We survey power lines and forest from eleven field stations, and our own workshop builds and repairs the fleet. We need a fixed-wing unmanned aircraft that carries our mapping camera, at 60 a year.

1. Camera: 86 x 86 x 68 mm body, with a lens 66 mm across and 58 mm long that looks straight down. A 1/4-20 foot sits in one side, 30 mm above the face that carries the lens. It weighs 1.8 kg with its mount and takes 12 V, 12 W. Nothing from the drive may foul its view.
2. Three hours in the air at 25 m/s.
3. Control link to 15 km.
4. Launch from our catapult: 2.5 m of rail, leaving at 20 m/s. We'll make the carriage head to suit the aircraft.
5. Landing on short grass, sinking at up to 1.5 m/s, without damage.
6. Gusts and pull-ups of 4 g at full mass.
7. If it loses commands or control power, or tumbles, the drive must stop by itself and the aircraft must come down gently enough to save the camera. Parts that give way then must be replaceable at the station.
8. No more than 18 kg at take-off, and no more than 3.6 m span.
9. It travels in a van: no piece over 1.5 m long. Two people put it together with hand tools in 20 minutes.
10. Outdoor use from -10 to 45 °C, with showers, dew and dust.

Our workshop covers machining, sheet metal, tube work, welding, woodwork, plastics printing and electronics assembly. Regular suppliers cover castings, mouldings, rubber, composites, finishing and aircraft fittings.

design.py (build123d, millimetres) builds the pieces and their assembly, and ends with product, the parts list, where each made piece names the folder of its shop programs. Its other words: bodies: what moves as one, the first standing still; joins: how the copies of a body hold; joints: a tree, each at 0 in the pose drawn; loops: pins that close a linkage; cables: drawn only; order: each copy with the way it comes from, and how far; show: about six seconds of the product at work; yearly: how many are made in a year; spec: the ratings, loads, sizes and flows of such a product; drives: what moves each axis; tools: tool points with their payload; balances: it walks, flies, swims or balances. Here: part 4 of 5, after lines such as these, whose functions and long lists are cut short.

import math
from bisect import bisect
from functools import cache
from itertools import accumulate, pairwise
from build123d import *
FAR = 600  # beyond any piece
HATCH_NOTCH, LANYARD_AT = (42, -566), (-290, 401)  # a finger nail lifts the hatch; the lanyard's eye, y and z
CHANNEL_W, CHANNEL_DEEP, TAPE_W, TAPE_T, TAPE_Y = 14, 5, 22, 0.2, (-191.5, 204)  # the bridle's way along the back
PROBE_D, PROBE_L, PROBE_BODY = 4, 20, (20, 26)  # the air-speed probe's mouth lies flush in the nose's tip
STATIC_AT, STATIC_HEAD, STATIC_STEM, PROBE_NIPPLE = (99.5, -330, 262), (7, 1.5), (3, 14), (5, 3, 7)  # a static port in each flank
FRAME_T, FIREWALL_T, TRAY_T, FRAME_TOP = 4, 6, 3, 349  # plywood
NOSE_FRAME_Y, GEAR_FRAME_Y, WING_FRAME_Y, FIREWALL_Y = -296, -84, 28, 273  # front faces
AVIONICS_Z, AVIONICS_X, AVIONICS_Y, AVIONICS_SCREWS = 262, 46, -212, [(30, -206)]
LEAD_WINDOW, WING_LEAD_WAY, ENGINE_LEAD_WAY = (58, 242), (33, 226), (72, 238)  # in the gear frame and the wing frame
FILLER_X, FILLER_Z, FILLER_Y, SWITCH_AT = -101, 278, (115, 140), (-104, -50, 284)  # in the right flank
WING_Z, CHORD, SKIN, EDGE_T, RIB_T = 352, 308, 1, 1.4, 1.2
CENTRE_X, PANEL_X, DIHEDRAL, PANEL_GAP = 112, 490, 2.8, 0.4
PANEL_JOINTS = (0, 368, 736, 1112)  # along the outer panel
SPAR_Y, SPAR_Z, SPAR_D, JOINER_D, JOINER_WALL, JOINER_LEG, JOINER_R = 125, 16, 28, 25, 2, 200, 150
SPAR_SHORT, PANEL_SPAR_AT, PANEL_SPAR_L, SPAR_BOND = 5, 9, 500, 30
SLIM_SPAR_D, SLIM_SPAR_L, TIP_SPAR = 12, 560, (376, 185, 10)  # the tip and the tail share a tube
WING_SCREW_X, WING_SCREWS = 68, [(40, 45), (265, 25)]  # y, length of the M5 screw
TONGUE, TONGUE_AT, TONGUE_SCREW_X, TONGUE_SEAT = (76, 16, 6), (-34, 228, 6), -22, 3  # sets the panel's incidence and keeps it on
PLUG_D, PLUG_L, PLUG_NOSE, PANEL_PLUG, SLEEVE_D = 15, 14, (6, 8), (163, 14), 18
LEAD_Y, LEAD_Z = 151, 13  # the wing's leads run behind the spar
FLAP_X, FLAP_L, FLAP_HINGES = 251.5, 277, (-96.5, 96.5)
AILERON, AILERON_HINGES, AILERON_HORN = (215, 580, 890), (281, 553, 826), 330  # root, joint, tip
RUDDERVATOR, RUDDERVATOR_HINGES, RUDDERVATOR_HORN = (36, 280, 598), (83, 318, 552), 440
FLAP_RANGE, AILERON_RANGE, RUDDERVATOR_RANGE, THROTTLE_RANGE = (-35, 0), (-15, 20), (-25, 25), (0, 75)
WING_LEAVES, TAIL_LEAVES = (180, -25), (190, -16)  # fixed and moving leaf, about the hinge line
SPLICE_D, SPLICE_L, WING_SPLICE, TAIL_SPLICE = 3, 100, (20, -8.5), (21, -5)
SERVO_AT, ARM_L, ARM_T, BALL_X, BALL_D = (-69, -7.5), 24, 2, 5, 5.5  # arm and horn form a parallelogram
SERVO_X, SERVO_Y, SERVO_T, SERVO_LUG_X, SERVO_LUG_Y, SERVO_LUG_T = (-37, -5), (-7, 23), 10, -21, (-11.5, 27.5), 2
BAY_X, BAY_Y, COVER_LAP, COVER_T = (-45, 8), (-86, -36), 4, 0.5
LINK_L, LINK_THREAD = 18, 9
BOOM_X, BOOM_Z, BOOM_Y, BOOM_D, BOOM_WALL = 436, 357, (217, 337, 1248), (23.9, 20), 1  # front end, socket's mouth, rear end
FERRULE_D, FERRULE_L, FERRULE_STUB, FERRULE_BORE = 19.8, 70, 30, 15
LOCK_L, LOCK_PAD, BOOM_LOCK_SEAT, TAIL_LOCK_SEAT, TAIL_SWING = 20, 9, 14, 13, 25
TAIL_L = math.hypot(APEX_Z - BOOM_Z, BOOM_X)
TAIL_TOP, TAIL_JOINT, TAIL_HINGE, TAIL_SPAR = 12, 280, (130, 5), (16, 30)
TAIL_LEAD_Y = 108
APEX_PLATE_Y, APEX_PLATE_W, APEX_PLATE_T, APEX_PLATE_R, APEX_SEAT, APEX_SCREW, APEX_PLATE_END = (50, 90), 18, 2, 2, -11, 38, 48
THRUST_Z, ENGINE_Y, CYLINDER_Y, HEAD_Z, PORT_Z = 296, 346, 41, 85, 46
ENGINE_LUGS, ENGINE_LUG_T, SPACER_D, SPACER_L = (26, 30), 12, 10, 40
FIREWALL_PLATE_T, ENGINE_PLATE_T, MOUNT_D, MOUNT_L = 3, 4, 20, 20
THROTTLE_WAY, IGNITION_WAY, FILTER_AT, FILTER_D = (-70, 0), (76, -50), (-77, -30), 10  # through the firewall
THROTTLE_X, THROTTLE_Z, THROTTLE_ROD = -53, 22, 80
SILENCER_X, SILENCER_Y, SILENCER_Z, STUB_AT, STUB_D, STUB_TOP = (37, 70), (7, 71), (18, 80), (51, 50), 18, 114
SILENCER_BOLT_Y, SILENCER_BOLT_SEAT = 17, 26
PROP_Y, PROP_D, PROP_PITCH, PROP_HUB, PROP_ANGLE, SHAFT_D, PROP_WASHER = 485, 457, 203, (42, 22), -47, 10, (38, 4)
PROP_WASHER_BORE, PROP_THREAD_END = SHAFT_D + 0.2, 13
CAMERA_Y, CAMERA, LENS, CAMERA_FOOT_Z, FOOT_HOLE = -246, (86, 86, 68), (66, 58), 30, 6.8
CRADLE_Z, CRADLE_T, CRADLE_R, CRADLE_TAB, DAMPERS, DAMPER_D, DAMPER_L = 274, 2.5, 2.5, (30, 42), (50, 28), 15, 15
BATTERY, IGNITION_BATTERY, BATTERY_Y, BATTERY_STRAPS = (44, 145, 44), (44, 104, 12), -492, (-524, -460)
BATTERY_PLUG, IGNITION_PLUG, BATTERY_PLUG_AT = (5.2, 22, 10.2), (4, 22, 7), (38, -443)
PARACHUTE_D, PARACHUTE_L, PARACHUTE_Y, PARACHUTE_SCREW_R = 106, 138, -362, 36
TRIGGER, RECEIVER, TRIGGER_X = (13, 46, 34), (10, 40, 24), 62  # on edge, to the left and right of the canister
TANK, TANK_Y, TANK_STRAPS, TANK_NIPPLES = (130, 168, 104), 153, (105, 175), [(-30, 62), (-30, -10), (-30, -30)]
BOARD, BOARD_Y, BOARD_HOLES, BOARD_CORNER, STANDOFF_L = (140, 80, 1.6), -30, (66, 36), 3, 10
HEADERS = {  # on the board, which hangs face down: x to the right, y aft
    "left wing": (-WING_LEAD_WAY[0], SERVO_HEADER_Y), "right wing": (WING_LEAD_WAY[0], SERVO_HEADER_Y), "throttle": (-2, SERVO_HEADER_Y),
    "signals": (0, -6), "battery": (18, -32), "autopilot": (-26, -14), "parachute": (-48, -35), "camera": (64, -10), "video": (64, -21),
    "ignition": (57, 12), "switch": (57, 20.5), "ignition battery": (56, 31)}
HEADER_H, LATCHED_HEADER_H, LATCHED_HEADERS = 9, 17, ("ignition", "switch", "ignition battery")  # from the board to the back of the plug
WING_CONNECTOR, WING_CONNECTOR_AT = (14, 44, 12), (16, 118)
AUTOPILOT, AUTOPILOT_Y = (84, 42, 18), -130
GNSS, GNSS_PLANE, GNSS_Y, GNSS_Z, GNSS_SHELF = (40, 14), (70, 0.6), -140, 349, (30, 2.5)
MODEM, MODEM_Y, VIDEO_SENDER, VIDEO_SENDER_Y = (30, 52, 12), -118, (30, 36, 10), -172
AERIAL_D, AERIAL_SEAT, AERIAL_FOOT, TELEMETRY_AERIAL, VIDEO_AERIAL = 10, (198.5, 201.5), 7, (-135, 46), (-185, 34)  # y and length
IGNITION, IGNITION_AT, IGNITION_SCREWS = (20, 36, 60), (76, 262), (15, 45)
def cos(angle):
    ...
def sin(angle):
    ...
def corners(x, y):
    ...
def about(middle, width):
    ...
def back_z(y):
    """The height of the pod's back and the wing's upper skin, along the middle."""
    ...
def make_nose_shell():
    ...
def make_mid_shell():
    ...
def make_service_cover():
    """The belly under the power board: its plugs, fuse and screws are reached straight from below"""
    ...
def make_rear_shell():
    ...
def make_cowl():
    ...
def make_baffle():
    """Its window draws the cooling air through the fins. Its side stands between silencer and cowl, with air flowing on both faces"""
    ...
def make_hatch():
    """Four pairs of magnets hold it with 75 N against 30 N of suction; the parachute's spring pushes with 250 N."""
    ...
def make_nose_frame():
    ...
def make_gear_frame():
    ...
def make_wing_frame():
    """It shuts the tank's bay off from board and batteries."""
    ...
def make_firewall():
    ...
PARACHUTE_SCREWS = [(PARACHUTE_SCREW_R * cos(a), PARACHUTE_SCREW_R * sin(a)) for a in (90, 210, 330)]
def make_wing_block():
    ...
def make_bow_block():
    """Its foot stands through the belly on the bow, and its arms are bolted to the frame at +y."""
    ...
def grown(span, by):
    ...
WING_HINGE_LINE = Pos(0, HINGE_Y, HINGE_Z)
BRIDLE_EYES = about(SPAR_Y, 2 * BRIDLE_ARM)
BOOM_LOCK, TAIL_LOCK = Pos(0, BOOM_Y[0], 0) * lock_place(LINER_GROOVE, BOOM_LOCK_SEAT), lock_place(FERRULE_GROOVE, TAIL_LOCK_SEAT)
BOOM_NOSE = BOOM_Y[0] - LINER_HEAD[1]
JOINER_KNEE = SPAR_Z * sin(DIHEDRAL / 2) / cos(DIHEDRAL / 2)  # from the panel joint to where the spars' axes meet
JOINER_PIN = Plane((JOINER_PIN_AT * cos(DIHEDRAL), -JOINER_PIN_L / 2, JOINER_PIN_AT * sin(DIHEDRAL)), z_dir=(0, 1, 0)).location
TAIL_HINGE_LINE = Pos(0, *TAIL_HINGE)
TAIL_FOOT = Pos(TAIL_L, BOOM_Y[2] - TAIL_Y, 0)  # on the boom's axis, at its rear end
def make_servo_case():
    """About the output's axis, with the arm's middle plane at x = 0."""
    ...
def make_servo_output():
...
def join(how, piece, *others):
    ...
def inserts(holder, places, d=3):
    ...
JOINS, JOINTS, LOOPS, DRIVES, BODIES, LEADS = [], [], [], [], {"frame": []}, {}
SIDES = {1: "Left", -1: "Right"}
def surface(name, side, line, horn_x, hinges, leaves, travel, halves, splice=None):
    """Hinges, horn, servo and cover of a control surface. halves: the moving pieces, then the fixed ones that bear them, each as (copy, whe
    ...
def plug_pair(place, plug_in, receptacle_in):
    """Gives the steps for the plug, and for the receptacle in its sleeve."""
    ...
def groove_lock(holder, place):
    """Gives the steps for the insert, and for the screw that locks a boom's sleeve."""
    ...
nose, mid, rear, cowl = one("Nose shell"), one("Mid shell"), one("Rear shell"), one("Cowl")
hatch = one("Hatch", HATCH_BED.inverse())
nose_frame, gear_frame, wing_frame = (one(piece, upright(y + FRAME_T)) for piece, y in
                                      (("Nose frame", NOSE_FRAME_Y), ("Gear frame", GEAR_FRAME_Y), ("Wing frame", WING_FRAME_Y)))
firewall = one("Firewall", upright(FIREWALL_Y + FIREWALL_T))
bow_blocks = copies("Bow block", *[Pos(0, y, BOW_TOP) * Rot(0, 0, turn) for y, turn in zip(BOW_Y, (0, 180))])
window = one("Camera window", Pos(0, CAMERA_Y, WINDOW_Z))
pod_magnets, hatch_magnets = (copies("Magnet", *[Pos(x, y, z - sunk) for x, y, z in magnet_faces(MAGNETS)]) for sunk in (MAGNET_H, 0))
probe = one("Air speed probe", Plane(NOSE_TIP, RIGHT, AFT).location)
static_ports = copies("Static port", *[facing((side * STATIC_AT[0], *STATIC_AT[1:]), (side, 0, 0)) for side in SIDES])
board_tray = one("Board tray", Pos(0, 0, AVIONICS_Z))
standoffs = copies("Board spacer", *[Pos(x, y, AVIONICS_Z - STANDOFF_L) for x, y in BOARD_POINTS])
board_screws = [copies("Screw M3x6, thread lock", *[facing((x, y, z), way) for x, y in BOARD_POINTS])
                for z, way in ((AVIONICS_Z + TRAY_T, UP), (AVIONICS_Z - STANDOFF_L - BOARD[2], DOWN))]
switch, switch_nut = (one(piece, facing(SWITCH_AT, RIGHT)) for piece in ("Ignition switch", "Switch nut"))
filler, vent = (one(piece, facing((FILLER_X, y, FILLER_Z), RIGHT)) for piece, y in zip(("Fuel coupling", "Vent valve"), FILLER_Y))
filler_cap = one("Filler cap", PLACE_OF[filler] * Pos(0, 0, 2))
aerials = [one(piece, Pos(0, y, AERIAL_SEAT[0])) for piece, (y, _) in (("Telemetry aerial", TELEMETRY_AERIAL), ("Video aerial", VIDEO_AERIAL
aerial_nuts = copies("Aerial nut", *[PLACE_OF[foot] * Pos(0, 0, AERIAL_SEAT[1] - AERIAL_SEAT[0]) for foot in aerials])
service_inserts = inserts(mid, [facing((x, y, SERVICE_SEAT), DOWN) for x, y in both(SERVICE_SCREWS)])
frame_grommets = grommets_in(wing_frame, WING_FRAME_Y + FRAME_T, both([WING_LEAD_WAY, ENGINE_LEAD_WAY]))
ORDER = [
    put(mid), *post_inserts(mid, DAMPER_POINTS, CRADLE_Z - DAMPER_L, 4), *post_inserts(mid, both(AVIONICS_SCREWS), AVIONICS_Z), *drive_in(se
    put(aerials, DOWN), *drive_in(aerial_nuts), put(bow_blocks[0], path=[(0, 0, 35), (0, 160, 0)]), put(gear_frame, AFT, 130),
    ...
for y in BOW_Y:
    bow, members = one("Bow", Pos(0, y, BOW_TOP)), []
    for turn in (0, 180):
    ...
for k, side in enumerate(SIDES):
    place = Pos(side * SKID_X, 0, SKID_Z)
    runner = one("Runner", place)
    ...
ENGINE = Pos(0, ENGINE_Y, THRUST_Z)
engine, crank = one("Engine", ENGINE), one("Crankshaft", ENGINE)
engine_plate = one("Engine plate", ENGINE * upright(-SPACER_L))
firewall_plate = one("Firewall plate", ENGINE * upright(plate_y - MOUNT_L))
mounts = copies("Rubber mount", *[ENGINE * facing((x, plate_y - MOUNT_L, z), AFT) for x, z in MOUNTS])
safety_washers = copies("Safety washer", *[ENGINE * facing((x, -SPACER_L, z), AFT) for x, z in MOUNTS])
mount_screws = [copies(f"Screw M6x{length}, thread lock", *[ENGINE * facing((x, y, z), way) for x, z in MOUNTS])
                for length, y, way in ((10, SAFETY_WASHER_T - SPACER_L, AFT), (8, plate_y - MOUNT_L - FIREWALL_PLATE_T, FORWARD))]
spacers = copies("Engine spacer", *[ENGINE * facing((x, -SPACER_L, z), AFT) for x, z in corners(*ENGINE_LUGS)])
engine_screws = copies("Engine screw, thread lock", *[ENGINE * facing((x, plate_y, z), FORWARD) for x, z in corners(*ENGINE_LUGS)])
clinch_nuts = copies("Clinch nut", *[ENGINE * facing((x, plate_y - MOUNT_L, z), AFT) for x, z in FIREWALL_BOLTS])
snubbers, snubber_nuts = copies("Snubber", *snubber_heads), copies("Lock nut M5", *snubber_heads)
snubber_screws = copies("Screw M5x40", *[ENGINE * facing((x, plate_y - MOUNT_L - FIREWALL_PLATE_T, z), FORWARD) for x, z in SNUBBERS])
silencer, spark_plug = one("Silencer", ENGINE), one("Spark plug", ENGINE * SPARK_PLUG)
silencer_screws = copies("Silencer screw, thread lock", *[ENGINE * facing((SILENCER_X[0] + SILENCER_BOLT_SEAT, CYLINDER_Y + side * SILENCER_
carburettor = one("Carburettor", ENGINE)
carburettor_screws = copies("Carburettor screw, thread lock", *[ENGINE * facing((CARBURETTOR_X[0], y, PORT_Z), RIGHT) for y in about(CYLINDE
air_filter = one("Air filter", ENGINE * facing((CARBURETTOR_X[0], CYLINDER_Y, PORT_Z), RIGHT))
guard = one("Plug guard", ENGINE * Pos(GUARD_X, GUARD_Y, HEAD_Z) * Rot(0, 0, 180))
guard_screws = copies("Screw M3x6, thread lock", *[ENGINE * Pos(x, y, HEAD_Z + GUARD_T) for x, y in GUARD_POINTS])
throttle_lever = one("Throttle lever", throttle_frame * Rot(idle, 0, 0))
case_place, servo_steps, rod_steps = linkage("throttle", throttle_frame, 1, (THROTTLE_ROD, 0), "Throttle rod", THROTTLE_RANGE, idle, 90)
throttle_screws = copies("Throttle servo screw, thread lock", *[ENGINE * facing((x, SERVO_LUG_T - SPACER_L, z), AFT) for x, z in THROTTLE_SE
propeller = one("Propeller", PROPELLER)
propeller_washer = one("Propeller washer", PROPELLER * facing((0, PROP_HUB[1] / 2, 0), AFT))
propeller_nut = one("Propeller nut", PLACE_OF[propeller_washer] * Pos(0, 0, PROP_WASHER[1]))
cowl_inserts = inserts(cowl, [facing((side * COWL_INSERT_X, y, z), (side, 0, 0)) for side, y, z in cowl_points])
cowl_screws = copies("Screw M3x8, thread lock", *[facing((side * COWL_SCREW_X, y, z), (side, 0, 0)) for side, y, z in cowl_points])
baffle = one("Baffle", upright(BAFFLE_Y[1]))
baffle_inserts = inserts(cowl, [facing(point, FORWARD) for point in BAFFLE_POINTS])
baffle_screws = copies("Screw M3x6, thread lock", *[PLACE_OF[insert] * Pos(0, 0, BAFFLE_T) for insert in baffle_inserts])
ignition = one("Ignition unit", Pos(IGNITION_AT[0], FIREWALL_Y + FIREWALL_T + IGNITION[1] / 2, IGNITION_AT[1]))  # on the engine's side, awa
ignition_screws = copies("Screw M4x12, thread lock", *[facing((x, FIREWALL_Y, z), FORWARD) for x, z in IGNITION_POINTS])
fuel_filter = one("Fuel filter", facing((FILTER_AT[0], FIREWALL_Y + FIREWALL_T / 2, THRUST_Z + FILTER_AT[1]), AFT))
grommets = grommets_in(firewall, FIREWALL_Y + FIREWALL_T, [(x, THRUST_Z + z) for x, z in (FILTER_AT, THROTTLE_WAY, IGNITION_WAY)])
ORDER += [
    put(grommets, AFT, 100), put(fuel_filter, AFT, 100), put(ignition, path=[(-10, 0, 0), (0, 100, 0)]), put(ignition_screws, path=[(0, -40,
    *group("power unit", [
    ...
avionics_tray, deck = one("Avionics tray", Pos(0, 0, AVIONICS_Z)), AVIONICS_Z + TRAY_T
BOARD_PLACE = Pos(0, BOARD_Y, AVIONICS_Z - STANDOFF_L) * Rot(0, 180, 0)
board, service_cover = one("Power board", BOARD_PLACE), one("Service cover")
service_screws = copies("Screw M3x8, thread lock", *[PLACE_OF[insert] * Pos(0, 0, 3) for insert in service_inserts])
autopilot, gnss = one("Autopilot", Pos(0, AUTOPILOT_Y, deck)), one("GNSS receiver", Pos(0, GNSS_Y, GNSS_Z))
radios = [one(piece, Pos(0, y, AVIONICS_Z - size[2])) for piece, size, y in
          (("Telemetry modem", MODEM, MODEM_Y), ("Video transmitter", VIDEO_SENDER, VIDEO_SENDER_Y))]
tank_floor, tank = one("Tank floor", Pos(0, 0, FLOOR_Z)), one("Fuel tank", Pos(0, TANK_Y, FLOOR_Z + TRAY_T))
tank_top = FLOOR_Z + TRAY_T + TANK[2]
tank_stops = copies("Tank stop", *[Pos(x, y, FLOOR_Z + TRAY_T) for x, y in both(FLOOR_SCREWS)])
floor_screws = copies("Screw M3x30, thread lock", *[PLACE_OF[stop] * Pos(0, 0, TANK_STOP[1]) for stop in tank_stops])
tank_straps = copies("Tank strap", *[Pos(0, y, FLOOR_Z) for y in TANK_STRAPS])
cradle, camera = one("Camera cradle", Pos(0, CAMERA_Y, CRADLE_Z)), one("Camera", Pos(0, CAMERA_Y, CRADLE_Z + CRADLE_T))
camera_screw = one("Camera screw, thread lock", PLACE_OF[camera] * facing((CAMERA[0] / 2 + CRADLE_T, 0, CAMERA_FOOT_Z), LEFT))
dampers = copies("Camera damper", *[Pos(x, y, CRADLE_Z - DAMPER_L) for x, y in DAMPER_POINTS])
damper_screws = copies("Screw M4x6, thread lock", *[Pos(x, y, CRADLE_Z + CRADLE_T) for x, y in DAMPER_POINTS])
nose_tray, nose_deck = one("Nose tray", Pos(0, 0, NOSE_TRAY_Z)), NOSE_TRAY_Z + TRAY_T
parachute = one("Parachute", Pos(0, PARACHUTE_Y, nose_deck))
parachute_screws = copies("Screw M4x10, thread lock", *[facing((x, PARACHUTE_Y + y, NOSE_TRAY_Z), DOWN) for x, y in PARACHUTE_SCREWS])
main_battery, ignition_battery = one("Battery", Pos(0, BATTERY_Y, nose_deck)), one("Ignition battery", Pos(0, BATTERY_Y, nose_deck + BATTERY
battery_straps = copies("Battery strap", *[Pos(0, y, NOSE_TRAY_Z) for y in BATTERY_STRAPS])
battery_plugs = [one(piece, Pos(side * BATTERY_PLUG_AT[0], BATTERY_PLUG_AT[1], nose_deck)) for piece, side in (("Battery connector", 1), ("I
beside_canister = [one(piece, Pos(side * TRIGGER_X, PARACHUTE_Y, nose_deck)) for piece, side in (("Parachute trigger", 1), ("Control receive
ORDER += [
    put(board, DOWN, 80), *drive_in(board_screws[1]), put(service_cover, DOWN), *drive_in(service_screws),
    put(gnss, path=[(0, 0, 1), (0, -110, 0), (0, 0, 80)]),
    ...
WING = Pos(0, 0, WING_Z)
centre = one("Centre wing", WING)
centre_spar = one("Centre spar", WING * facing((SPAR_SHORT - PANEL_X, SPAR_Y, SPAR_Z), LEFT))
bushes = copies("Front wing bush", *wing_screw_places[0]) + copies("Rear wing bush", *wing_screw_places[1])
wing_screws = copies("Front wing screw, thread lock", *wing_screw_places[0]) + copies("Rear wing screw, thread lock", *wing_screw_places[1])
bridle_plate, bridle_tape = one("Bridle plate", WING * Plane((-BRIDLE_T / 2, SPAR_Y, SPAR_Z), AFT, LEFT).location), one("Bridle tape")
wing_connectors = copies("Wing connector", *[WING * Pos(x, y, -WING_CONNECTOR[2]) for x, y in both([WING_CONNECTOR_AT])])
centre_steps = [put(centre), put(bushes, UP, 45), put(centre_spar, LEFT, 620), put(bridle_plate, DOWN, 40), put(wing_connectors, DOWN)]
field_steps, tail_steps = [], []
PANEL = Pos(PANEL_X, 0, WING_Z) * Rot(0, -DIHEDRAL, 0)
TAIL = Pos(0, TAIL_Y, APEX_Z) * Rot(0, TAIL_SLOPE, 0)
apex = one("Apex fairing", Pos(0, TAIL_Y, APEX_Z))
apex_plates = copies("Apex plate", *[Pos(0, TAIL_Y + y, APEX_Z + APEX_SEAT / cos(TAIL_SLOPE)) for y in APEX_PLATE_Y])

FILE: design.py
for side, hand in SIDES.items():
    low, outward = hand.lower(), (side, 0, 0)
    inner = one(f"{hand} inner wing", WING)
    boom_place = Plane((side * BOOM_X, BOOM_Y[0], BOOM_Z), LEFT, AFT).location
    socket, liner, boom = one("Boom socket", boom_place), one("Boom liner", boom_place), one("Boom", boom_place)
    flap = one("Flap", WING * WING_HINGE_LINE * Pos(side * FLAP_X, 0, 0))
    root, middle, tip = (one(f"{hand} {piece}", sided(PANEL, side, "x")) for piece in ("panel root", "panel middle", "wing tip"))
    upper, lower = (one(f"{hand} {piece} tail", sided(TAIL, side, "x")) for piece in ("upper", "lower"))
    ferrule = one("Boom ferrule", facing((side * BOOM_X, BOOM_Y[2], BOOM_Z), AFT))
    boom_plug, wing_receptacle = plug_pair(facing((side * BOOM_X, BOOM_NOSE, BOOM_Z), FORWARD), liner, inner)
    panel_plug, panel_receptacle = plug_pair(facing((side * PANEL_X, PANEL_PLUG[0], WING_Z + PANEL_PLUG[1]), (-side, 0, 0)), root, inner)
    tail_plug, tail_receptacle = plug_pair(facing((side * BOOM_X, BOOM_Y[2] + FERRULE_L, BOOM_Z), AFT), ferrule, lower)
    boom_insert, boom_screw = groove_lock(inner, sided(Pos(BOOM_X, 0, BOOM_Z) * BOOM_LOCK, side))
    tail_insert, tail_screw = groove_lock(lower, sided(TAIL * TAIL_FOOT * TAIL_LOCK, side))
    join("glue", inner, centre_spar, socket)
    join("glue", boom, liner, ferrule)
    centre_steps += [put(inner, outward, 400), *boom_insert, *wing_receptacle, put(socket, AFT, 130), *panel_receptacle,
                     *surface(f"{low} flap", side, WING * WING_HINGE_LINE, FLAP_X, [FLAP_X + x for x in FLAP_HINGES], WING_LEAVES, FLAP_RANGE,
                              ([(flap, FAR)], [(inner, FAR)]))]

    # Outer panel
    along = way_of(sided(PANEL, side), LEFT)
    spar = one("Panel spar", sided(PANEL * facing((PANEL_SPAR_AT, SPAR_Y, SPAR_Z), LEFT), side))
    tip_spar = one("Slim spar", sided(PANEL * facing(TIP_SPAR, LEFT), side))
    knee = Pos(PANEL_X - JOINER_KNEE, SPAR_Y, WING_Z + SPAR_Z)
    joiner, pin = one("Joiner", sided(knee, side)), one("Joiner pin", sided(knee * JOINER_PIN, side))
    tongue = one("Panel tongue", sided(Pos(PANEL_X, 0, WING_Z) * Pos(TONGUE_AT), side))
    washer = one("Washer M4", facing((side * (PANEL_X + TONGUE_SCREW_X), TONGUE_AT[1], WING_Z + TONGUE_SEAT), DOWN))
    lock_screw = one("Screw M4x10, thread lock", PLACE_OF[washer] * Pos(0, 0, 0.8))
    ailerons = [one(f"{hand} {piece} aileron", sided(PANEL * WING_HINGE_LINE, side, "x")) for piece in ("inner", "outer")]
    join("glue", root, spar, middle, tongue)
    join("glue", middle, tip_spar, tip)
    join("glue", spar, joiner)
    join("press", joiner, pin)
    inward = tuple(-v for v in along)
    panel_steps = [put(root), put(spar, along, 520), put(middle, along, 150), put(tip_spar, along, 380), put(tip, along, 220),
                   *group(f"{low} joiner", [put(joiner), put(pin, AFT, 45)], inward, 220), put(tongue, (-side, 0, 0), 50), panel_plug,
                   *surface(f"{low} aileron", side, PANEL * WING_HINGE_LINE, AILERON_HORN, AILERON_HINGES, WING_LEAVES, AILERON_RANGE,
                            (list(zip(ailerons, AILERON[1:])), list(zip((root, middle, tip), PANEL_JOINTS[1:]))), WING_SPLICE)]
    field_steps += [*group(f"{low} boom", [put(boom), put(liner, FORWARD, 45), boom_plug, put(ferrule, AFT, 40), tail_plug], AFT, 150), *boom_screw,
                    *group(f"{low} panel", panel_steps, outward, 220), *drive_in([washer]), *drive_in([lock_screw])]

    # Tail half: it goes on leaning outward, and swings in to the apex
    down = way_of(sided(TAIL, side), LEFT)
    tail_spar = one("Slim spar", sided(TAIL * facing((*TAIL_SPAR, 0), LEFT), side))
    ruddervators = [one(f"{hand} {piece} ruddervator", sided(TAIL * TAIL_HINGE_LINE, side, "x")) for piece in ("upper", "lower")]
    apex_inserts = inserts(upper, [sided(TAIL * facing((APEX_SCREW, y, APEX_SEAT), DOWN), side) for y in APEX_PLATE_Y])
    apex_screws = copies("Screw M3x8, thread lock", *[PLACE_OF[insert] * Pos(0, 0, APEX_PLATE_T) for insert in apex_inserts])
    join("glue", lower, tail_spar, upper)  # the upper length slides on the spar
    half_steps = [put(upper), *drive_in(apex_inserts), put(tail_spar, down, 280), put(lower, down, 310), *tail_receptacle, *tail_insert,
                  *surface(f"{low} ruddervator", side, TAIL * TAIL_HINGE_LINE, RUDDERVATOR_HORN, RUDDERVATOR_HINGES, TAIL_LEAVES, RUDDERVATOR_RANGE,
                           (list(zip(ruddervators, RUDDERVATOR[1:])), [(upper, TAIL_JOINT), (lower, TAIL_L)]), TAIL_SPLICE)]
    if side > 0:
        join("glue", upper, apex)
        half_steps += [put(apex, tuple(-v for v in down)), put(apex_plates, way_of(TAIL, DOWN)), *drive_in(apex_screws)]
    swing = {"at": point_of(PLACE_OF[ferrule]), "axis": AFT, "angle": side * TAIL_SWING}
    tail_steps += [*group(f"{low} tail", half_steps, AFT, 90, turn=swing), *tail_screw, *drive_in(apex_screws if side < 0 else [])]

ORDER += [*group("centre wing", centre_steps, UP, 60), *drive_in(wing_screws, 50), put(bridle_tape, UP), *field_steps, *tail_steps,
          *group("hatch", [put(hatch), put(hatch_magnets, DOWN)], UP, 70)]


def printed(finish="white paint"):
    return {"material": "PA12", "finish": finish}


def made(material, finish):
    return {"material": material, "finish": finish}


def bought(name, finish, material, grams, threads=()):
    return {"bought": name, "finish": finish, "material": material, "grams": grams, **({"threads": list(threads)} if threads else {})}


def thread(d, start, way, length, male=False, pitch=None):
    pitch = pitch or {3: 0.5, 4: 0.7, 5: 0.8, 6: 1}[d]
    return {"male": male, "d": d, "pitch": pitch, "from": list(start), "to": [a + length * b for a, b in zip(start, way)]}


def rod_threads(between):
    return [thread(3, (0, y, 0), way, LINK_THREAD + 4, True) for y, way in ((LINK_L - LINK_THREAD, AFT), (between - LINK_L + LINK_THREAD, FORWARD))]


ALLOY, SHEET, BRIGHT = "aluminium 6061-T6", "aluminium 5052-H32", "anodised aluminium"
SERVO = "thin-wing digital servo 30 x 10 x 32, 7.4 V 1.5 A, stall 1.2 N m, metal gears 300:1, two ball bearings, magnetic angle encoder, sealed"
PETROL_ENGINE = "air-cooled two-stroke petrol engine 32 cc, 2.3 kW at 8500 rpm, with Hall speed sensor"
CARBURETTOR = "diaphragm carburettor with butterfly throttle, 11 mm bore"
HINGE, BALL_LINK, CONNECTOR = "nylon hinge 24 x 34 with steel pin", "ball link M3 with stud", "coaxial blind-mate connector, 3 poles, 5 A"
ENGINE_THREADS = [*[thread(5, (x, 0, z), AFT, ENGINE_LUG_T) for x, z in corners(*ENGINE_LUGS)],
                  *[thread(5, (SILENCER_X[0], CYLINDER_Y + side * SILENCER_BOLT_Y, PORT_Z + 5), RIGHT, 11) for side in SIDES],
                  *[thread(4, (CARBURETTOR_X[1], y, PORT_Z), LEFT, 11) for y in about(CYLINDER_Y, 2 * CARBURETTOR_BOLT_Y)],
                  *[thread(3, (x, y, HEAD_Z), DOWN, 7) for x, y in GUARD_POINTS],
                  thread(10, point_of(SPARK_PLUG), way_of(SPARK_PLUG, DOWN), 10, pitch=1)]

PIECES = {
    **{name: printed() for name in ("Nose shell", "Mid shell", "Rear shell", "Cowl", "Hatch", "Service cover", "Centre wing", "Flap", "Apex fairing")},
    **{f"{hand} {name}": printed() for hand in SIDES.values() for name in (
        "inner wing", "panel root", "panel middle", "wing tip", "inner aileron", "outer aileron", "upper tail", "lower tail", "upper ruddervator", "lower ruddervator")},
    **{name: made("plywood", "birch") for name in ("Nose frame", "Gear frame", "Wing frame", "Firewall", "Nose tray", "Avionics tray", "Board tray", "Tank floor")},
    **{name: made(ALLOY, BRIGHT) for name in ("Wing block", "Bow block", "Bridle plate", "Joiner", "Panel tongue", "Boom socket", "Boom liner", "Boom ferrule",
                                              "Engine plate", "Firewall plate", "Engine spacer", "Snubber", "Propeller washer", "Tank stop")},
    **{name: made(ALLOY, "white paint") for name in ("Front wing bush", "Rear wing bush")},
    "Baffle": made(SHEET, "aluminium"),
    "Apex plate": made(SHEET, "white paint"),
    "Plug guard": made(SHEET, "grey anodised aluminium"),
    "Camera cradle": made(SHEET, "black anodised aluminium"),
    "Bow": made("aluminium 7075-T6", "black paint"),
    "Runner": made(ALLOY, "black paint"),
    "Collar": made(ALLOY, "black paint"),
    "Horn": made("phenolic laminate", "#e4e2d2 plastic"),
    "Servo cover": made("PET", "white plastic"),
    "Power board": made("FR4", "green"),
}
for name, entry in PIECES.items():
    entry["folder"] = name.lower().replace(" ", "_")
PIECES |= {
    "Centre spar": bought("carbon fibre tube 28 x 25.2 x 970, roll-wrapped with plies at 0 and 45 degrees", "black", "carbon fibre", 176),
    "Panel spar": bought("carbon fibre tube 28 x 25.2 x 500", "black", "carbon fibre", 91),
    "Slim spar": bought("carbon fibre tube 12 x 10 x 560", "black", "carbon fibre", 30),
    "Splice rod": bought("carbon fibre rod 3 x 100", "black", "carbon fibre", 1.1),
    # The boom is rolled to this drawing by a tube maker, and is no stock size
    "Boom": bought("tapered carbon fibre tube 24 to 20 x 1 x 1031, white", "white paint", "carbon fibre", 106),
    "Hinge fixed leaf": bought(HINGE, "black plastic", "PA6", 1.3),
    "Hinge moving leaf": bought(HINGE, "black plastic", "PA6", 0.8),
    "Servo case": bought(SERVO, "#b3261e paint", "aluminium", 26),
    "Servo output": bought(SERVO, "steel", "steel", 3, [thread(3, (-ARM_T / 2, 0, 0), RIGHT, 7)]),
    "Servo arm": bought("aluminium servo arm 24 mm, 25 teeth", "#c9a227 paint", "aluminium", 1.8),
    "Link ball": bought(BALL_LINK, "stainless steel", "stainless steel", 1.3, [thread(3, (ARM_T / 2 - BALL_X, 0, 0), RIGHT, 7, True)]),
    "Link socket": bought(BALL_LINK, "white plastic", "PA6", 0.5, [thread(3, (0, LINK_L, 0), FORWARD, LINK_THREAD + 2)]),
    "Surface rod": bought("turnbuckle rod M3 x 51", "stainless steel", "stainless steel", 3.1, rod_threads(math.hypot(*SERVO_AT))),
    "Throttle rod": bought("turnbuckle rod M3 x 62", "stainless steel", "stainless steel", 3.7, rod_threads(THROTTLE_ROD)),
    "Plug": bought(CONNECTOR + ", plug", "black plastic", "PA6", 4),
    "Receptacle": bought(CONNECTOR + ", receptacle", "black plastic", "PA6", 4),
    "Plug sleeve": bought("closed-cell sponge rubber tube 18 x 15 x 14", "black rubber", "foam", 0.3),
    "Wing connector": bought("sealed latching connector pair, 9 poles, 5 A", "black plastic", "PA6", 9),
    "Engine": bought(PETROL_ENGINE, "cast aluminium", "aluminium", 700, ENGINE_THREADS),
    "Crankshaft": bought(PETROL_ENGINE, "steel", "steel", 270, [thread(SHAFT_D, (0, DRIVE_WASHER_Y + PROP_HUB[1], 0), AFT, PROP_WASHER[1] + PROP_THREAD_END, True, 1)]),
    # Carburettor and silencer come with their gaskets, which aren't drawn
    "Carburettor": bought(CARBURETTOR, "cast aluminium", "aluminium", 60),
    "Throttle lever": bought(CARBURETTOR, "brass", "brass", 8),
    "Spark plug": bought("spark plug CM-6, M10 x 1, with screened cap", "stainless steel", "steel", 26, [thread(10, (0, 0, 0), DOWN, 9, True, 1)]),
    "Silencer": bought("box silencer for a 32 cc engine, stub 18", "#77797c polished steel", "aluminium", 120),
    "Air filter": bought("mesh air filter, clip-on, 16 mm", "#a9abad paint", "aluminium", 10),
    "Ignition unit": bought("capacitor ignition unit 7.4 V 0.6 A, screened", "aluminium", "aluminium", 110,
                            [thread(4, (0, -IGNITION[1] / 2, z), AFT, 8) for z in IGNITION_SCREWS]),
    "Propeller": bought("two-blade pusher propeller 18 x 8, lacquered beech", "#c87412 paint", "beech", 72),
    "Rubber mount": bought("rubber buffer mount 20 x 20 M6, two tapped holes, nitrile rubber 45 Shore A", "black rubber", "rubber NBR", 17,
                           [thread(6, (0, 0, 0), UP, 6), thread(6, (0, 0, MOUNT_L), DOWN, 6)]),
    "Small grommet": {**bought("top-hat grommet for a 14 mm hole, 14 x 9.5 x 10, nitrile rubber", "black rubber", "rubber NBR", 1.2), "flexible": True},
    "Fuel tank": bought("blow-moulded petrol tank 2.1 l with clunk and anti-slosh foam", "#e8e6dc plastic", "HDPE", 170),
    "Fuel filter": bought("in-line petrol filter for 3 mm hose", "#2f5fa8 paint", "aluminium", 6),
    "Fuel coupling": bought("self-sealing bulkhead filler coupling for 3 mm hose", "aluminium", "aluminium", 4, [thread(8, (0, 0, 2), UP, 5, True, 0.75)]),
    "Filler cap": bought("screw cap M8 x 0.75 with nitrile seal", "#b3261e paint", "aluminium", 1.2, [thread(8, (0, 0, 0), UP, 5.5, pitch=0.75)]),
    "Vent valve": bought("two-way tank vent valve for 3 mm hose, opens inward at 5 mbar and outward at 0.15 bar", "aluminium", "aluminium", 4),
    "Tank strap": {**bought("hook-and-loop strap 20 x 500", "black", "fabric", 8), "flexible": True},
    "Battery strap": {**bought("hook-and-loop strap 20 x 250", "black", "fabric", 4), "flexible": True},
    "Battery": bought("lithium-ion battery 4S2P 21700, 14.4 V 8.4 Ah, with protection board and thermistor", "#24466e plastic", "plastic", 590),
    "Ignition battery": bought("lithium polymer battery 2S 7.4 V 2.2 Ah, with protection board and thermistor", "#3d3f42 plastic", "plastic", 110),
    "Battery connector": bought("XT30 connector pair, 2 poles, 15 A", "#e0b81a plastic", "PA6", 2),
    "Ignition connector": bought("JST RCY connector pair, 2 poles, 3 A", "#b3261e plastic", "PA6", 1),
    "Bridle tape": {**bought("peel-off film tape 22 x 0.2, white, cut to length", "white plastic", "PET", 2.5), "flexible": True},
    "Parachute trigger": bought("parachute trigger with its own 2S 7.4 V lithium battery, protection board and thermistor, attitude and sink sensors, arms itself after launch, "
                                "open-collector output that cuts the engine 1 s before it fires", "#d9531e plastic", "plastic", 38),
    "Parachute": bought("spring-ejected parachute for 17 kg in its canister, 250 N ejector, 7.4 V release", "#d9531e plastic", "plastic", 900,
                        [thread(4, (x, y, 0), UP, 9) for x, y in PARACHUTE_SCREWS]),
    "Camera": bought("medium-format mapping camera with 50 mm lens, 12 V 12 W", "#26282b paint", "aluminium", 1650,
                     [thread(6.35, (CAMERA[0] / 2, 0, CAMERA_FOOT_Z), RIGHT, 8, pitch=1.27)]),
    "Camera screw, thread lock": bought("camera screw 1/4-20 x 8", "stainless steel", "stainless steel", 3.5, [thread(6.35, (0, 0, 0), DOWN, 8, True, 1.27)]),
    "Camera damper": bought("rubber buffer mount 15 x 15 M4, stud 8 mm and tapped hole", "black rubber", "rubber CR", 7,
                            [thread(4, (0, 0, 0), DOWN, 8, True), thread(4, (0, 0, DAMPER_L), DOWN, 5)]),
    "Camera window": bought("coated optical window 76 x 2", "clear", "glass", 23),
    "Autopilot": bought("autopilot with two inertial units and barometer, 5 V 2.5 W", "#2b2d30 plastic", "plastic", 75),

    "Air speed probe": bought("pitot tube 4 mm with digital air-data sensor for differential and static pressure, 5 V 0.1 W", "black plastic", "plastic", 12),
    "Static port": bought("flush static port 7 mm for 3 mm hose", "white paint", "aluminium", 0.4),
    "GNSS receiver": bought("RTK satellite receiver with patch aerial, ground plane and compass, 5 V 0.6 W", "black plastic", "plastic", 41),
    "Telemetry modem": bought("900 MHz telemetry modem, 5 V 3 W", "#1f5a3a plastic", "plastic", 30),
    "Control receiver": bought("2.4 GHz control receiver with two wire aerials, 5 V 0.4 W", "black plastic", "plastic", 14),
    "Video transmitter": bought("5.8 GHz video transmitter, 12 V 3 W", "#55585c plastic", "plastic", 22),
    **{name: bought(f"flexible panel-mount stub aerial {band} with coaxial lead", "white plastic", "plastic", grams, [thread(6, (0, 0, 0), UP, AERIAL_FOOT, True, 0.75)])
       for name, band, grams in (("Telemetry aerial", "900 MHz", 7), ("Video aerial", "5.8 GHz", 5))},
    "Ignition switch": bought("toggle switch M6, on-off, SPST, 3 A, sealed", "steel", "steel", 5, [thread(6, (0, 0, -2), UP, 7, True, 0.75)]),
    **{name: bought("panel nut M6 x 0.75", "steel", "brass", 0.4, [thread(6, (0, 0, 0), UP, 1.6, pitch=0.75)]) for name in ("Switch nut", "Aerial nut")},
    "Board spacer": bought("aluminium round spacer M3 x 10, threaded, outside 6", "aluminium", "aluminium", 0.6, [thread(3, (0, 0, 0), UP, STANDOFF_L)]),
    "Runner plug": bought("hollow tube plug for tube 15 x 1.5", "black plastic", "PA6", 1.2),
    "Spring pin": bought("spring pin ISO 8752 3 x 18, stainless", "stainless steel", "stainless steel", 0.7),
    "Joiner pin": bought("spring pin ISO 8752 3 x 40, stainless", "stainless steel", "stainless steel", 1.5),
    "Large washer": bought("large washer ISO 7093 M5, stainless", "stainless steel", "stainless steel", 1.5),
    "Safety washer": bought("serrated safety washer S6, 6.4 x 10 x 0.7", "blackened steel", "spring steel", 0.3),
    "Magnet": {"bought": "MAGNET 10x3"},
    "Washer M4": {"bought": "ISO7089 M4"},
    "Lock nut M5": {"bought": "ISO7040 M5"},
    "Screw M5x40": {"bought": "ISO7380 M5x40"},
    "Insert M3": {"bought": "INSERT M3x5"},
    "Insert M4": {"bought": "INSERT M4x8"},
    "Clinch nut": {"bought": "CLINCH M5"},
    "Lock nut M3": {"bought": "ISO10511 M3"},
    "Jam nut M3": {"bought": "ISO4035 M3"},
    "Propeller nut": {"bought": "ISO10511 M10x1"},
    "Servo screw": {"bought": "TAPPING 2.2x6.5"},
    "Throttle servo screw, thread lock": {"bought": "ISO4762 M2x6"},
    "Engine screw, thread lock": {"bought": "ISO4762 M5x55"},
    "Carburettor screw, thread lock": {"bought": "ISO4762 M4x35"},
    "Silencer screw, thread lock": {"bought": "ISO4762 M5x35"},
    "Front wing screw, thread lock": {"bought": "ISO10642 M5x45", "finish": "white paint"},
    "Rear wing screw, thread lock": {"bought": "ISO10642 M5x25", "finish": "white paint"},
    "Countersunk screw M4x12, thread lock": {"bought": "ISO10642 M4x12"},
    **{f"Screw M{size}, thread lock": {"bought": f"ISO7380 M{size}"} for size in ("3x6", "3x8", "3x20", "3x30", "4x6", "4x10", "4x12", "4x16", "5x16", "6x8", "6x10")},
}

# ---------------------------------------------------------------- Cables and hoses

def lead(d, finishes, *stations):
    """Cores of one diameter, laid up side by side through points, or (point, direction); a bare point is passed along the line between its neighbours."""
    points = [Vector(s[0] if len(s) == 2 else s) for s in stations]
    ways = [(Vector(s[1]) if len(s) == 2 else (points[k + 1] - points[k]).normalized() + (points[k] - points[k - 1]).normalized()).normalized()
            for k, s in enumerate(stations)]
    across = [Plane(points[0], z_dir=ways[0]).x_dir]
    for a, b in pairwise(ways):
        across.append(across[-1] - (a + b) * (across[-1].dot(b) / (1 + a.dot(b))))
    radius = d / 2 / sin(180 / len(finishes)) if len(finishes) > 1 else 0
    for k, finish in enumerate(finishes):
        turn = 360 * k / len(finishes)
        core = [p + (n * cos(turn) + w.cross(n) * sin(turn)) * radius for p, w, n in zip(points, ways, across)]
        CABLES.append({"d": d, "finish": finish, "through": [["frame", [round(v, 2) for v in p], [round(v, 3) for v in w]] for p, w in zip(core, ways)]})


def hose(kind, *stations):
    """From the tip of one nipple to the tip of another, and on over both."""
    (start, out), (end, on) = stations[0], stations[-1]
    lead(*kind, (Vector(start) - Vector(out) * hose_grip, out), *stations, (Vector(end) + Vector(on) * hose_grip, on))


def from_header(name, way=DOWN):
    """From the board's face to the back of its plug."""
    back = LATCHED_HEADER_H if name in LATCHED_HEADERS else HEADER_H
    return [(point_of(BOARD_PLACE, (*HEADERS[name], BOARD[2] + high)), way) for high in (0, back)]


def to_header(name):
    return from_header(name, UP)[::-1]


def through(face, thickness, x, z, way=AFT):
    """Straight through a frame."""
    return [((x, y, z), way) for y in grown((face, face + thickness), 2)[::way[1]]]


def gear_window(x, way):
    return through(GEAR_FRAME_Y, FRAME_T, x, LEAD_WINDOW[1], way)


def along(place, side, *stations):
    """Stations given in a frame of the left side, on either side."""
    def twin(v):
        return side * v[0], v[1], v[2]
    return [(twin(point_of(place, s[0])), twin(way_of(place, s[1]))) if len(s) == 2 else twin(point_of(place, s)) for s in stations]


def into_bay(horn_x):
    """In a hinge frame: through the bay's wall to the servo's case."""
    return [((horn_x + x, SERVO_AT[0] + 8, SERVO_AT[1] + 1), LEFT) for x in (BAY_X[0] - 3, SERVO_X[0])]


def into_wing(side, lane):
    """From a wing connector up into the centre wing; three lanes lie side by side."""
    x, y, z = WING_CONNECTOR_AT[0] + 4 - 4 * lane, LEAD_Y - 2 + 6 * lane, WING_Z - WING_CONNECTOR[2] / 2
    return along(Location(), side, ((x, WING_CONNECTOR_AT[1] + WING_CONNECTOR[1] / 2, z), AFT), ((29, y + 1, WING_Z), (0.7, 0.1, 1)), ((50, y, WING_Z + LEAD_Z), LEFT))


PLUS, MINUS, PULSE, ENGINE_CUT, SHEATH = "#b3261e plastic", "black plastic", "#e08a1a plastic", "#2f5fa8 plastic", "black rubber"
SERVO_LEAD, POWER, MAIN_LEAD = (1.3, [PLUS, MINUS, PULSE]), (1.7, [PLUS, MINUS]), (3, [PLUS, MINUS])  # 0.33, 0.5 and 2 mm2
SIGNAL, LOOM, COAX = (3, [SHEATH]), (5, [SHEATH]), (1.8, ["#b08d57 plastic"])
WING_LOOM, TRIGGER_LEAD = (6, [SHEATH]), (1.3, [PULSE, MINUS, ENGINE_CUT])  # nine cores of 0.33 mm2; pulse, ground and the engine's cut
HOSE, STATIC_HOSE, BRIDLE, LANYARD = (5, ["#d8c93a plastic"]), (4, ["#e8e6dc plastic"]), (3, ["#d9c36a fabric"]), (1.5, ["#d9c36a fabric"])
autopilot_top, nipple_top, hose_grip = deck + AUTOPILOT[2], tank_top + 9, 6
autopilot_x, autopilot_z, autopilot_front = AUTOPILOT[0] / 2, deck + AUTOPILOT[2] / 2, AUTOPILOT_Y - AUTOPILOT[1] / 2
camera_rear, ignition_rear, firewall_mid = CAMERA_Y + CAMERA[1] / 2, FIREWALL_Y + FIREWALL_T + IGNITION[1], FIREWALL_Y + FIREWALL_T / 2
filter_x, filter_z, probe_rear = FILTER_AT[0], THRUST_Z + FILTER_AT[1], PROBE_L + PROBE_BODY[1]

# Rail            source                              bears   feeds
# 14.4 V          4S2P 8.4 Ah battery, XT30, 10 A fuse 10 A   the power board's five step-down converters; 30 W in cruise, 110 W with all servos stalled
# 7.4 V left      converter                            5 A    left flap, aileron and ruddervator servos: 3 x 1.5 A at stall, each behind a 2 A resettable fuse
# 7.4 V right     converter                            5 A    right flap, aileron and ruddervator servos, likewise
# 7.4 V throttle  converter                            2 A    throttle servo, 1.5 A at stall, behind its fuse
# 5 V             converter, 3 A plug                  3 A    autopilot, and through it the satellite receiver, air-data probe, modem and control receiver
# 12 V            converter, 3 A plugs                 3 A    camera, video transmitter
# ignition        its own 2S 2.2 Ah battery            1 A    hand switch and the board's optical relay in series, then the ignition unit
# parachute       the trigger's own 2S battery         3 A    the canister's release; the trigger takes no power from the board
# Each servo holds its own driver and encoder; three cores bring it power and pulses, as far as the wing connector in a loom of nine.
# The signal lead brings the autopilot's eight pulse outputs to the board; the autopilot's supply lead also carries
# its RUN line and the battery's voltage and current. The Hall sensor goes to the ignition unit, whose speed output goes to the autopilot.
# The modem's lead has four cores: 5 V, ground, send and receive.
# Leads with unlike pins have unlike plugs at the board: Micro-Fit for the ignition unit, Nano-Fit for its switch, VH for its battery, PH for the trigger.
# Leads are laced to frames and trays, and have a plug in each servo's bay; lacing and those plugs aren't drawn
# Stop: the hand switch, RUN falling (a command, or loss of control power), or the trigger's cut output opens the ignition's supply.
# The trigger fires on command, or by itself when the pulses stop or the aircraft tumbles; 1 s before, it shorts the relay's LED, whatever RUN is.
CABLES = []

# Batteries and ignition
for side, cores, size, exit_z, name, under_board in ((1, MAIN_LEAD, BATTERY_PLUG, 284, "battery", [(52, -60, 230), ((0, -58, 226), RIGHT)]),
                                                     (-1, POWER, IGNITION_PLUG, 302, "ignition battery", [(-67, -58, 230), ((-64, -30, 219), AFT), ((-57, -11, 219), AFT)])):
    plug_ends = [((BATTERY_PLUG_AT[0], y, nose_deck + size[2] / 2), AFT) for y in about(BATTERY_PLUG_AT[1], size[1])]
    lead(*cores, *along(Location(), side, ((BATTERY[0] / 2, -504, exit_z), LEFT), (44, -494, exit_z - 12), plug_ends[0]))
    lead(*cores, *along(Location(), side, plug_ends[1], (60, -410, 274), (79, -376, 288), ((84, NOSE_FRAME_Y, 289), AFT), ((84, -190, 286), AFT), (76, -124, 254),
                        *gear_window(69, AFT)), *under_board, *to_header(name))
lead(*POWER, *from_header("switch"), ((-66, -10, 224.5), RIGHT), ((-76, -12, 234), UP), ((-78, -20, 254), (0, -0.4, 1)), (-77, -40, 276), ((SWITCH_AT[0] + 16, *SWITCH_AT[1:]), RIGHT))
lead(*POWER, *from_header("ignition"), ((-47, -18, 224), LEFT), ((48, -12, 228), LEFT), (68, 8, 237), *through(WING_FRAME_Y, FIREWALL_T, ENGINE_LEAD_WAY[0] - 2, ENGINE_LEAD_WAY[1]),
     ((74, 100, 246), AFT), *through(FIREWALL_Y, FIREWALL_T, IGNITION_WAY[0] - 2, THRUST_Z + IGNITION_WAY[1]), ((IGNITION_AT[0] - 3, 298, IGNITION_AT[1]), UP))
lead(*SIGNAL, ((IGNITION_AT[0] + 4, 302, IGNITION_AT[1]), DOWN), *through(FIREWALL_Y, FIREWALL_T, IGNITION_WAY[0] + 2, THRUST_Z + IGNITION_WAY[1], FORWARD),
     ((78, 100, 246), FORWARD), *through(WING_FRAME_Y, FIREWALL_T, ENGINE_LEAD_WAY[0] + 2, ENGINE_LEAD_WAY[1], FORWARD), ((76, -30, 238), FORWARD),
     *gear_window(62, FORWARD), (66, -124, 256), ((62, -146, 272), (-0.6, -0.6, 0.5)), ((autopilot_x, -146, autopilot_z + 4), RIGHT))
lead(*LOOM, ((IGNITION_AT[0] - 2, ignition_rear, 308), AFT), (58, 333, 316), (30, 333, 338), (-10, 332, 343), (-36, 340, 350), (-45, 360, 368),
     (point_of(ENGINE * SPARK_PLUG, (0, -6, 38)), AFT))
lead(*SIGNAL, ((IGNITION_AT[0], ignition_rear, 282), AFT), (62, 360, 282), (46, 402, 288), (point_of(ENGINE, (23, 70, 0)), RIGHT))

# Throttle, wing looms, parachute, autopilot, camera and radios
lead(*SERVO_LEAD, *from_header("throttle"), ((-12, -6, 232), RIGHT), ((-36, -7, 233), RIGHT), ((-46, 4, 234), (-0.4, 1, 0)), ((-60, 13, 236), RIGHT),
     *through(WING_FRAME_Y, FIREWALL_T, -ENGINE_LEAD_WAY[0], ENGINE_LEAD_WAY[1]), ((-72, 100, 250), AFT), ((-70, 200, 260), AFT), (-70, 246, 288),
     ((THROTTLE_WAY[0], firewall_mid, THRUST_Z), AFT), (-76, 295, 286), (-73, 311, 274), (-57, 315, 269), (point_of(LEADS["throttle"], (0, 0, 2)), UP))
for side, hand in SIDES.items():  # each loom lies in a loose loop ahead of the tank, so that the wing lifts 100 for a hand to reach its connector
    lead(*WING_LOOM, *from_header(f"{hand.lower()} wing"), *along(
        Location(), side, *through(WING_FRAME_Y, FIREWALL_T, *WING_LEAD_WAY), ((33, 55, 246), UP),
        ((53, 55, 266), LEFT), ((66, 55, 266), LEFT), ((85, 55, 285), UP), ((66, 55, 304), RIGHT), ((36, 55, 304), RIGHT), ((WING_CONNECTOR_AT[0], 55, 324), UP),
        ((WING_CONNECTOR_AT[0], WING_CONNECTOR_AT[1] - WING_CONNECTOR[1] / 2, WING_Z - WING_CONNECTOR[2] / 2), AFT)))
lead(*TRIGGER_LEAD, *from_header("parachute"), ((53, -64, 235), LEFT), ((58.5, -70, 238), (0, -1, 0.7)), *gear_window(58, FORWARD), (72, -130, 250), ((84, -196, 272), FORWARD),
     ((84, NOSE_FRAME_Y, 272), FORWARD), ((TRIGGER_X, PARACHUTE_Y + TRIGGER[1] / 2, 272), FORWARD))
lead(*POWER, ((TRIGGER_X + 2, PARACHUTE_Y, nose_deck + TRIGGER[2]), UP), ((PARACHUTE_D / 2 - 1, PARACHUTE_Y, 302), RIGHT))
for name, under_board, x, y in (("signals", [((22, -42, 223), (1, -0.4, 0))], 53, -134), ("autopilot", [((37, -55, 230), (0.7, -0.7, 0))], 46, -118)):
    lead(*LOOM, *from_header(name), *under_board, *gear_window(x, FORWARD), ((x + 16, y + 12, 256), (0.2, -0.6, 1)), ((autopilot_x, y, autopilot_z), RIGHT))
lead(*SIGNAL, (point_of(PLACE_OF[probe], (0, -5, probe_rear)), AFT), (-30, -584, 284), (-58, -520, 288), (-76, -420, 280), ((-84, NOSE_FRAME_Y, 276), AFT),
     ((-80, -170, 274), AFT), (-68, -138, 274), ((-autopilot_x, -132, autopilot_z), LEFT))
lead(*SERVO_LEAD, ((-TRIGGER_X, PARACHUTE_Y + RECEIVER[1] / 2, 268), AFT), ((-84, NOSE_FRAME_Y, 268), AFT), ((-76, -180, 268), AFT), ((-autopilot_x, -144, autopilot_z), LEFT))
lead(*SIGNAL, ((0, GNSS_Y + GNSS[0] / 2, GNSS_Z + 6), AFT), ((0, -104, GNSS_Z + 5), AFT), ((0, -92, 342), DOWN), ((0, -116, autopilot_top), DOWN))
lead(*SIGNAL, ((-10, autopilot_front, autopilot_z), FORWARD), (-9, -176, 298), ((-6, camera_rear, 322), FORWARD))
lead(*POWER, *from_header("camera"), ((-57, -56, 232), FORWARD), *gear_window(-56, FORWARD), (-62, -130, 256), (-50, -172, 296), ((-30, camera_rear, 310), FORWARD))
lead(*POWER, *from_header("video"), ((-52, -64, 234), (0.5, -1, 0.2)), *gear_window(-48, FORWARD), (-42, -150, 248), ((-VIDEO_SENDER[0] / 2, -166, AVIONICS_Z - 5), LEFT))
lead(*SIGNAL, ((24, camera_rear, 300), AFT), (46, -182, 290), ((54, -176, 270), DOWN), ((VIDEO_SENDER[0] / 2, -174, AVIONICS_Z - 5), RIGHT))
lead(*SIGNAL, ((-autopilot_x, -118, autopilot_z), RIGHT), ((-54, -118, 264), DOWN), ((-42, -118, 255), LEFT), ((-MODEM[0] / 2, -118, AVIONICS_Z - 6), LEFT))
for (y, _), size, at in ((TELEMETRY_AERIAL, MODEM, MODEM_Y), (VIDEO_AERIAL, VIDEO_SENDER, VIDEO_SENDER_Y)):
    lead(*COAX, ((6, at - 6, AVIONICS_Z - size[2]), DOWN), ((0, y, AERIAL_SEAT[0] + AERIAL_FOOT), DOWN))

# Static air from both flanks to the probe, whose sensor gives the autopilot its height too
for side in SIDES:
    hose(STATIC_HOSE, *along(Location(), side, ((STATIC_AT[0] - STATIC_STEM[1], *STATIC_AT[1:]), RIGHT), ((73, -346, 260), FORWARD), ((73, -395, 260), FORWARD),
                             (62, -470, 264), (50, -530, 278), (26, -584, 296), (point_of(PLACE_OF[probe], (-PROBE_NIPPLE[0], PROBE_NIPPLE[1], probe_rear + PROBE_NIPPLE[2])), FORWARD)))

# Parachute: two aramid legs of equal length, each spliced to an eye of the bridle plate; the splices and the slack in the canister aren't drawn
for side, eye in zip(SIDES, BRIDLE_EYES):
    in_channel = [(3, y, back_z(y) - CHANNEL_DEEP + 1.8) for y in (-190, -150, -100, -50, -25, -12, -6, -1, 8, 16, 32, 54, 90, 125, 160) if y < eye - 15]
    lead(*BRIDLE, *along(Location(), side, ((3, PARACHUTE_Y + PARACHUTE_D / 2, nose_deck + PARACHUTE_L - 8), AFT), (3, -240, 378), *in_channel,
                         ((6.5, eye - 5, WING_Z + SPAR_Z + 6), (0.1, 1, -0.9)), ((0, eye, WING_Z + SPAR_Z), RIGHT)))
lead(*LANYARD, ((0, PARACHUTE_Y, nose_deck + PARACHUTE_L), UP), ((10, -340, 403), AFT), ((7, LANYARD_AT[0] - 6, LANYARD_AT[1]), AFT), ((0, *LANYARD_AT), RIGHT))

# Petrol: tank, filter, carburettor; filler and vent. Each hose is pushed over a barb and wired; barbs and wires aren't drawn
hose(HOSE, ((TANK_NIPPLES[0][0], TANK_Y + TANK_NIPPLES[0][1], nipple_top), UP), ((-47, 214, 346), RIGHT), (-72, 213, 331),
     ((-79, 214, 295), DOWN), ((filter_x, 244, filter_z), AFT), ((filter_x, firewall_mid - 17, filter_z), AFT))
hose(HOSE, ((filter_x, firewall_mid + 17, filter_z), AFT), (-74, 318, 268), (-58, 335, 292), ((THROTTLE_X, 338, 328), UP), (point_of(ENGINE, FUEL_NIPPLE), AFT))
for y, (x, dy) in zip(FILLER_Y, TANK_NIPPLES[:0:-1]):
    hose(HOSE, ((FILLER_X + 14, y, FILLER_Z), LEFT), ((-70, y, 297), UP), ((-70, y + 2, 324), UP), ((-48, TANK_Y + dy, 346), LEFT), ((x, TANK_Y + dy, nipple_top), DOWN))

# Flap; aileron, to and from the panel's plug; ruddervator, through wing, boom and tail
for side in SIDES:
    lead(*SERVO_LEAD, *into_wing(side, 2), *along(WING, side, ((WING_SCREW_X, 164, LEAD_Z), LEFT), ((CENTRE_X, 170, LEAD_Z), LEFT), (188, 177, 11)),
         *along(WING * WING_HINGE_LINE, side, *into_bay(FLAP_X)))
    lead(*SERVO_LEAD, *into_wing(side, 0),
         *along(WING, side, ((BOOM_X - 20, LEAD_Y - 2, LEAD_Z), LEFT), ((PANEL_X - PLUG_L - 6, *PANEL_PLUG), LEFT), ((PANEL_X - PLUG_L, *PANEL_PLUG), LEFT)))
    lead(*SERVO_LEAD, *along(WING, side, *[((PANEL_X + PLUG_L + x, *PANEL_PLUG), LEFT) for x in (0, 6)]),
         *along(PANEL, side, ((175, 168, LEAD_Z), LEFT), (260, 176, 11)), *along(PANEL * WING_HINGE_LINE, side, *into_bay(AILERON_HORN)))
    lead(*SERVO_LEAD, *into_wing(side, 1),
         *along(WING, side, ((190, LEAD_Y + 3, LEAD_Z), LEFT), ((365, LEAD_Y + 3, LEAD_Z), LEFT), (BOOM_X - 13.5, 163, LEAD_Z)),
         *along(Location(), side, *[((BOOM_X, BOOM_NOSE - PLUG_L - y, BOOM_Z), AFT) for y in (7, 0)]))
    lead(*SERVO_LEAD, *along(Location(), side, *[((BOOM_X, y, BOOM_Z), AFT) for y in (BOOM_NOSE + PLUG_L, BOOM_Y[2] + FERRULE_L - PLUG_L)]))
    lead(*SERVO_LEAD, *along(TAIL * TAIL_FOOT, side, *[((0, FERRULE_L + PLUG_L + y, 0), AFT) for y in (0, 22)]),
         *along(TAIL, side, *[((x, TAIL_LEAD_Y, 0), RIGHT) for x in (TAIL_L - 14, 470, RUDDERVATOR_HORN - 48)], ((RUDDERVATOR_HORN - 68, 88, -1), FORWARD)),
         *along(TAIL * TAIL_HINGE_LINE, side, *into_bay(RUDDERVATOR_HORN)))

if __name__ == "__main__":
    assembly = Compound(children=[
        *[place * make_nose_shell() for place in PLACES["Nose shell"]],  # Nose shell
        *[place * make_mid_shell() for place in PLACES["Mid shell"]],  # Mid shell
        *[place * make_rear_shell() for place in PLACES["Rear shell"]],  # Rear shell
        *[place * make_cowl() for place in PLACES["Cowl"]],  # Cowl
        *[place * make_baffle() for place in PLACES["Baffle"]],  # Baffle
        *[place * make_hatch() for place in PLACES["Hatch"]],  # Hatch
        *[place * make_service_cover() for place in PLACES["Service cover"]],  # Service cover
        *[place * make_nose_frame() for place in PLACES["Nose frame"]],  # Nose frame
        *[place * make_gear_frame() for place in PLACES["Gear frame"]],  # Gear frame
        *[place * make_wing_frame() for place in PLACES["Wing frame"]],  # Wing frame
        *[place * make_firewall() for place in PLACES["Firewall"]],  # Firewall
        *[place * make_bow_block() for place in PLACES["Bow block"]],  # Bow block
        *[place * make_camera_window() for place in PLACES["Camera window"]],  # Camera window
        *[place * make_magnet() for place in PLACES["Magnet"]],  # Magnet
        *[place * make_air_speed_probe() for place in PLACES["Air speed probe"]],  # Air speed probe
        *[place * make_static_port() for place in PLACES["Static port"]],  # Static port
        *[place * make_ignition_switch() for place in PLACES["Ignition switch"]],  # Ignition switch
        *[place * make_switch_nut() for place in PLACES["Switch nut"]],  # Switch nut
        *[place * make_fuel_coupling() for place in PLACES["Fuel coupling"]],  # Fuel coupling
        *[place * make_filler_cap() for place in PLACES["Filler cap"]],  # Filler cap
        *[place * make_vent_valve() for place in PLACES["Vent valve"]],  # Vent valve
        *[place * make_telemetry_aerial() for place in PLACES["Telemetry aerial"]],  # Telemetry aerial
        *[place * make_video_aerial() for place in PLACES["Video aerial"]],  # Video aerial
        *[place * make_aerial_nut() for place in PLACES["Aerial nut"]],  # Aerial nut
        *[place * make_insert_m4() for place in PLACES["Insert M4"]],  # Insert M4
        *[place * make_insert_m3() for place in PLACES["Insert M3"]],  # Insert M3
        *[place * make_wing_block() for place in PLACES["Wing block"]],  # Wing block
        *[place * make_screw_m4x16() for place in PLACES["Screw M4x16, thread lock"]],  # Screw M4x16, thread lock
        *[place * make_bow() for place in PLACES["Bow"]],  # Bow
        *[place * make_countersunk_screw_m4x12() for place in PLACES["Countersunk screw M4x12, thread lock"]],  # Countersunk screw M4x12, thread lock

        *[place * make_collar() for place in PLACES["Collar"]],  # Collar
        *[place * make_screw_m5x16() for place in PLACES["Screw M5x16, thread lock"]],  # Screw M5x16, thread lock
        *[place * make_runner() for place in PLACES["Runner"]],  # Runner
        *[place * make_runner_plug() for place in PLACES["Runner plug"]],  # Runner plug
        *[place * make_spring_pin() for place in PLACES["Spring pin"]],  # Spring pin
        *[place * make_engine() for place in PLACES["Engine"]],  # Engine
        *[place * make_crankshaft() for place in PLACES["Crankshaft"]],  # Crankshaft
        *[place * make_engine_plate() for place in PLACES["Engine plate"]],  # Engine plate
        *[place * make_firewall_plate() for place in PLACES["Firewall plate"]],  # Firewall plate
        *[place * make_rubber_mount() for place in PLACES["Rubber mount"]],  # Rubber mount
        *[place * make_safety_washer() for place in PLACES["Safety washer"]],  # Safety washer
        *[place * make_screw_m6x10() for place in PLACES["Screw M6x10, thread lock"]],  # Screw M6x10, thread lock
        *[place * make_screw_m6x8() for place in PLACES["Screw M6x8, thread lock"]],  # Screw M6x8, thread lock
        *[place * make_engine_spacer() for place in PLACES["Engine spacer"]],  # Engine spacer
        *[place * make_snubber() for place in PLACES["Snubber"]],  # Snubber
        *[place * make_screw_m5x40() for place in PLACES["Screw M5x40"]],  # Screw M5x40
        *[place * make_lock_nut_m5() for place in PLACES["Lock nut M5"]],  # Lock nut M5
        *[place * make_engine_screw() for place in PLACES["Engine screw, thread lock"]],  # Engine screw, thread lock
        *[place * make_clinch_nut() for place in PLACES["Clinch nut"]],  # Clinch nut
        *[place * make_large_washer() for place in PLACES["Large washer"]],  # Large washer
        *[place * make_silencer() for place in PLACES["Silencer"]],  # Silencer
        *[place * make_spark_plug() for place in PLACES["Spark plug"]],  # Spark plug
        *[place * make_silencer_screw() for place in PLACES["Silencer screw, thread lock"]],  # Silencer screw, thread lock
        *[place * make_carburettor() for place in PLACES["Carburettor"]],  # Carburettor
        *[place * make_carburettor_screw() for place in PLACES["Carburettor screw, thread lock"]],  # Carburettor screw, thread lock
        *[place * make_air_filter() for place in PLACES["Air filter"]],  # Air filter
        *[place * make_plug_guard() for place in PLACES["Plug guard"]],  # Plug guard
        *[place * make_screw_m3x6() for place in PLACES["Screw M3x6, thread lock"]],  # Screw M3x6, thread lock
        *[place * make_throttle_lever() for place in PLACES["Throttle lever"]],  # Throttle lever
        *[place * make_servo_case() for place in PLACES["Servo case"]],  # Servo case
        *[place * make_servo_output() for place in PLACES["Servo output"]],  # Servo output
        *[place * make_servo_arm() for place in PLACES["Servo arm"]],  # Servo arm
        *[place * make_link_ball() for place in PLACES["Link ball"]],  # Link ball
        *[place * make_link_socket() for place in PLACES["Link socket"]],  # Link socket
        *[place * make_throttle_rod() for place in PLACES["Throttle rod"]],  # Throttle rod
        *[place * make_jam_nut_m3() for place in PLACES["Jam nut M3"]],  # Jam nut M3
        *[place * make_lock_nut_m3() for place in PLACES["Lock nut M3"]],  # Lock nut M3
        *[place * make_throttle_servo_screw() for place in PLACES["Throttle servo screw, thread lock"]],  # Throttle servo screw, thread lock
        *[place * make_propeller() for place in PLACES["Propeller"]],  # Propeller
        *[place * make_propeller_washer() for place in PLACES["Propeller washer"]],  # Propeller washer
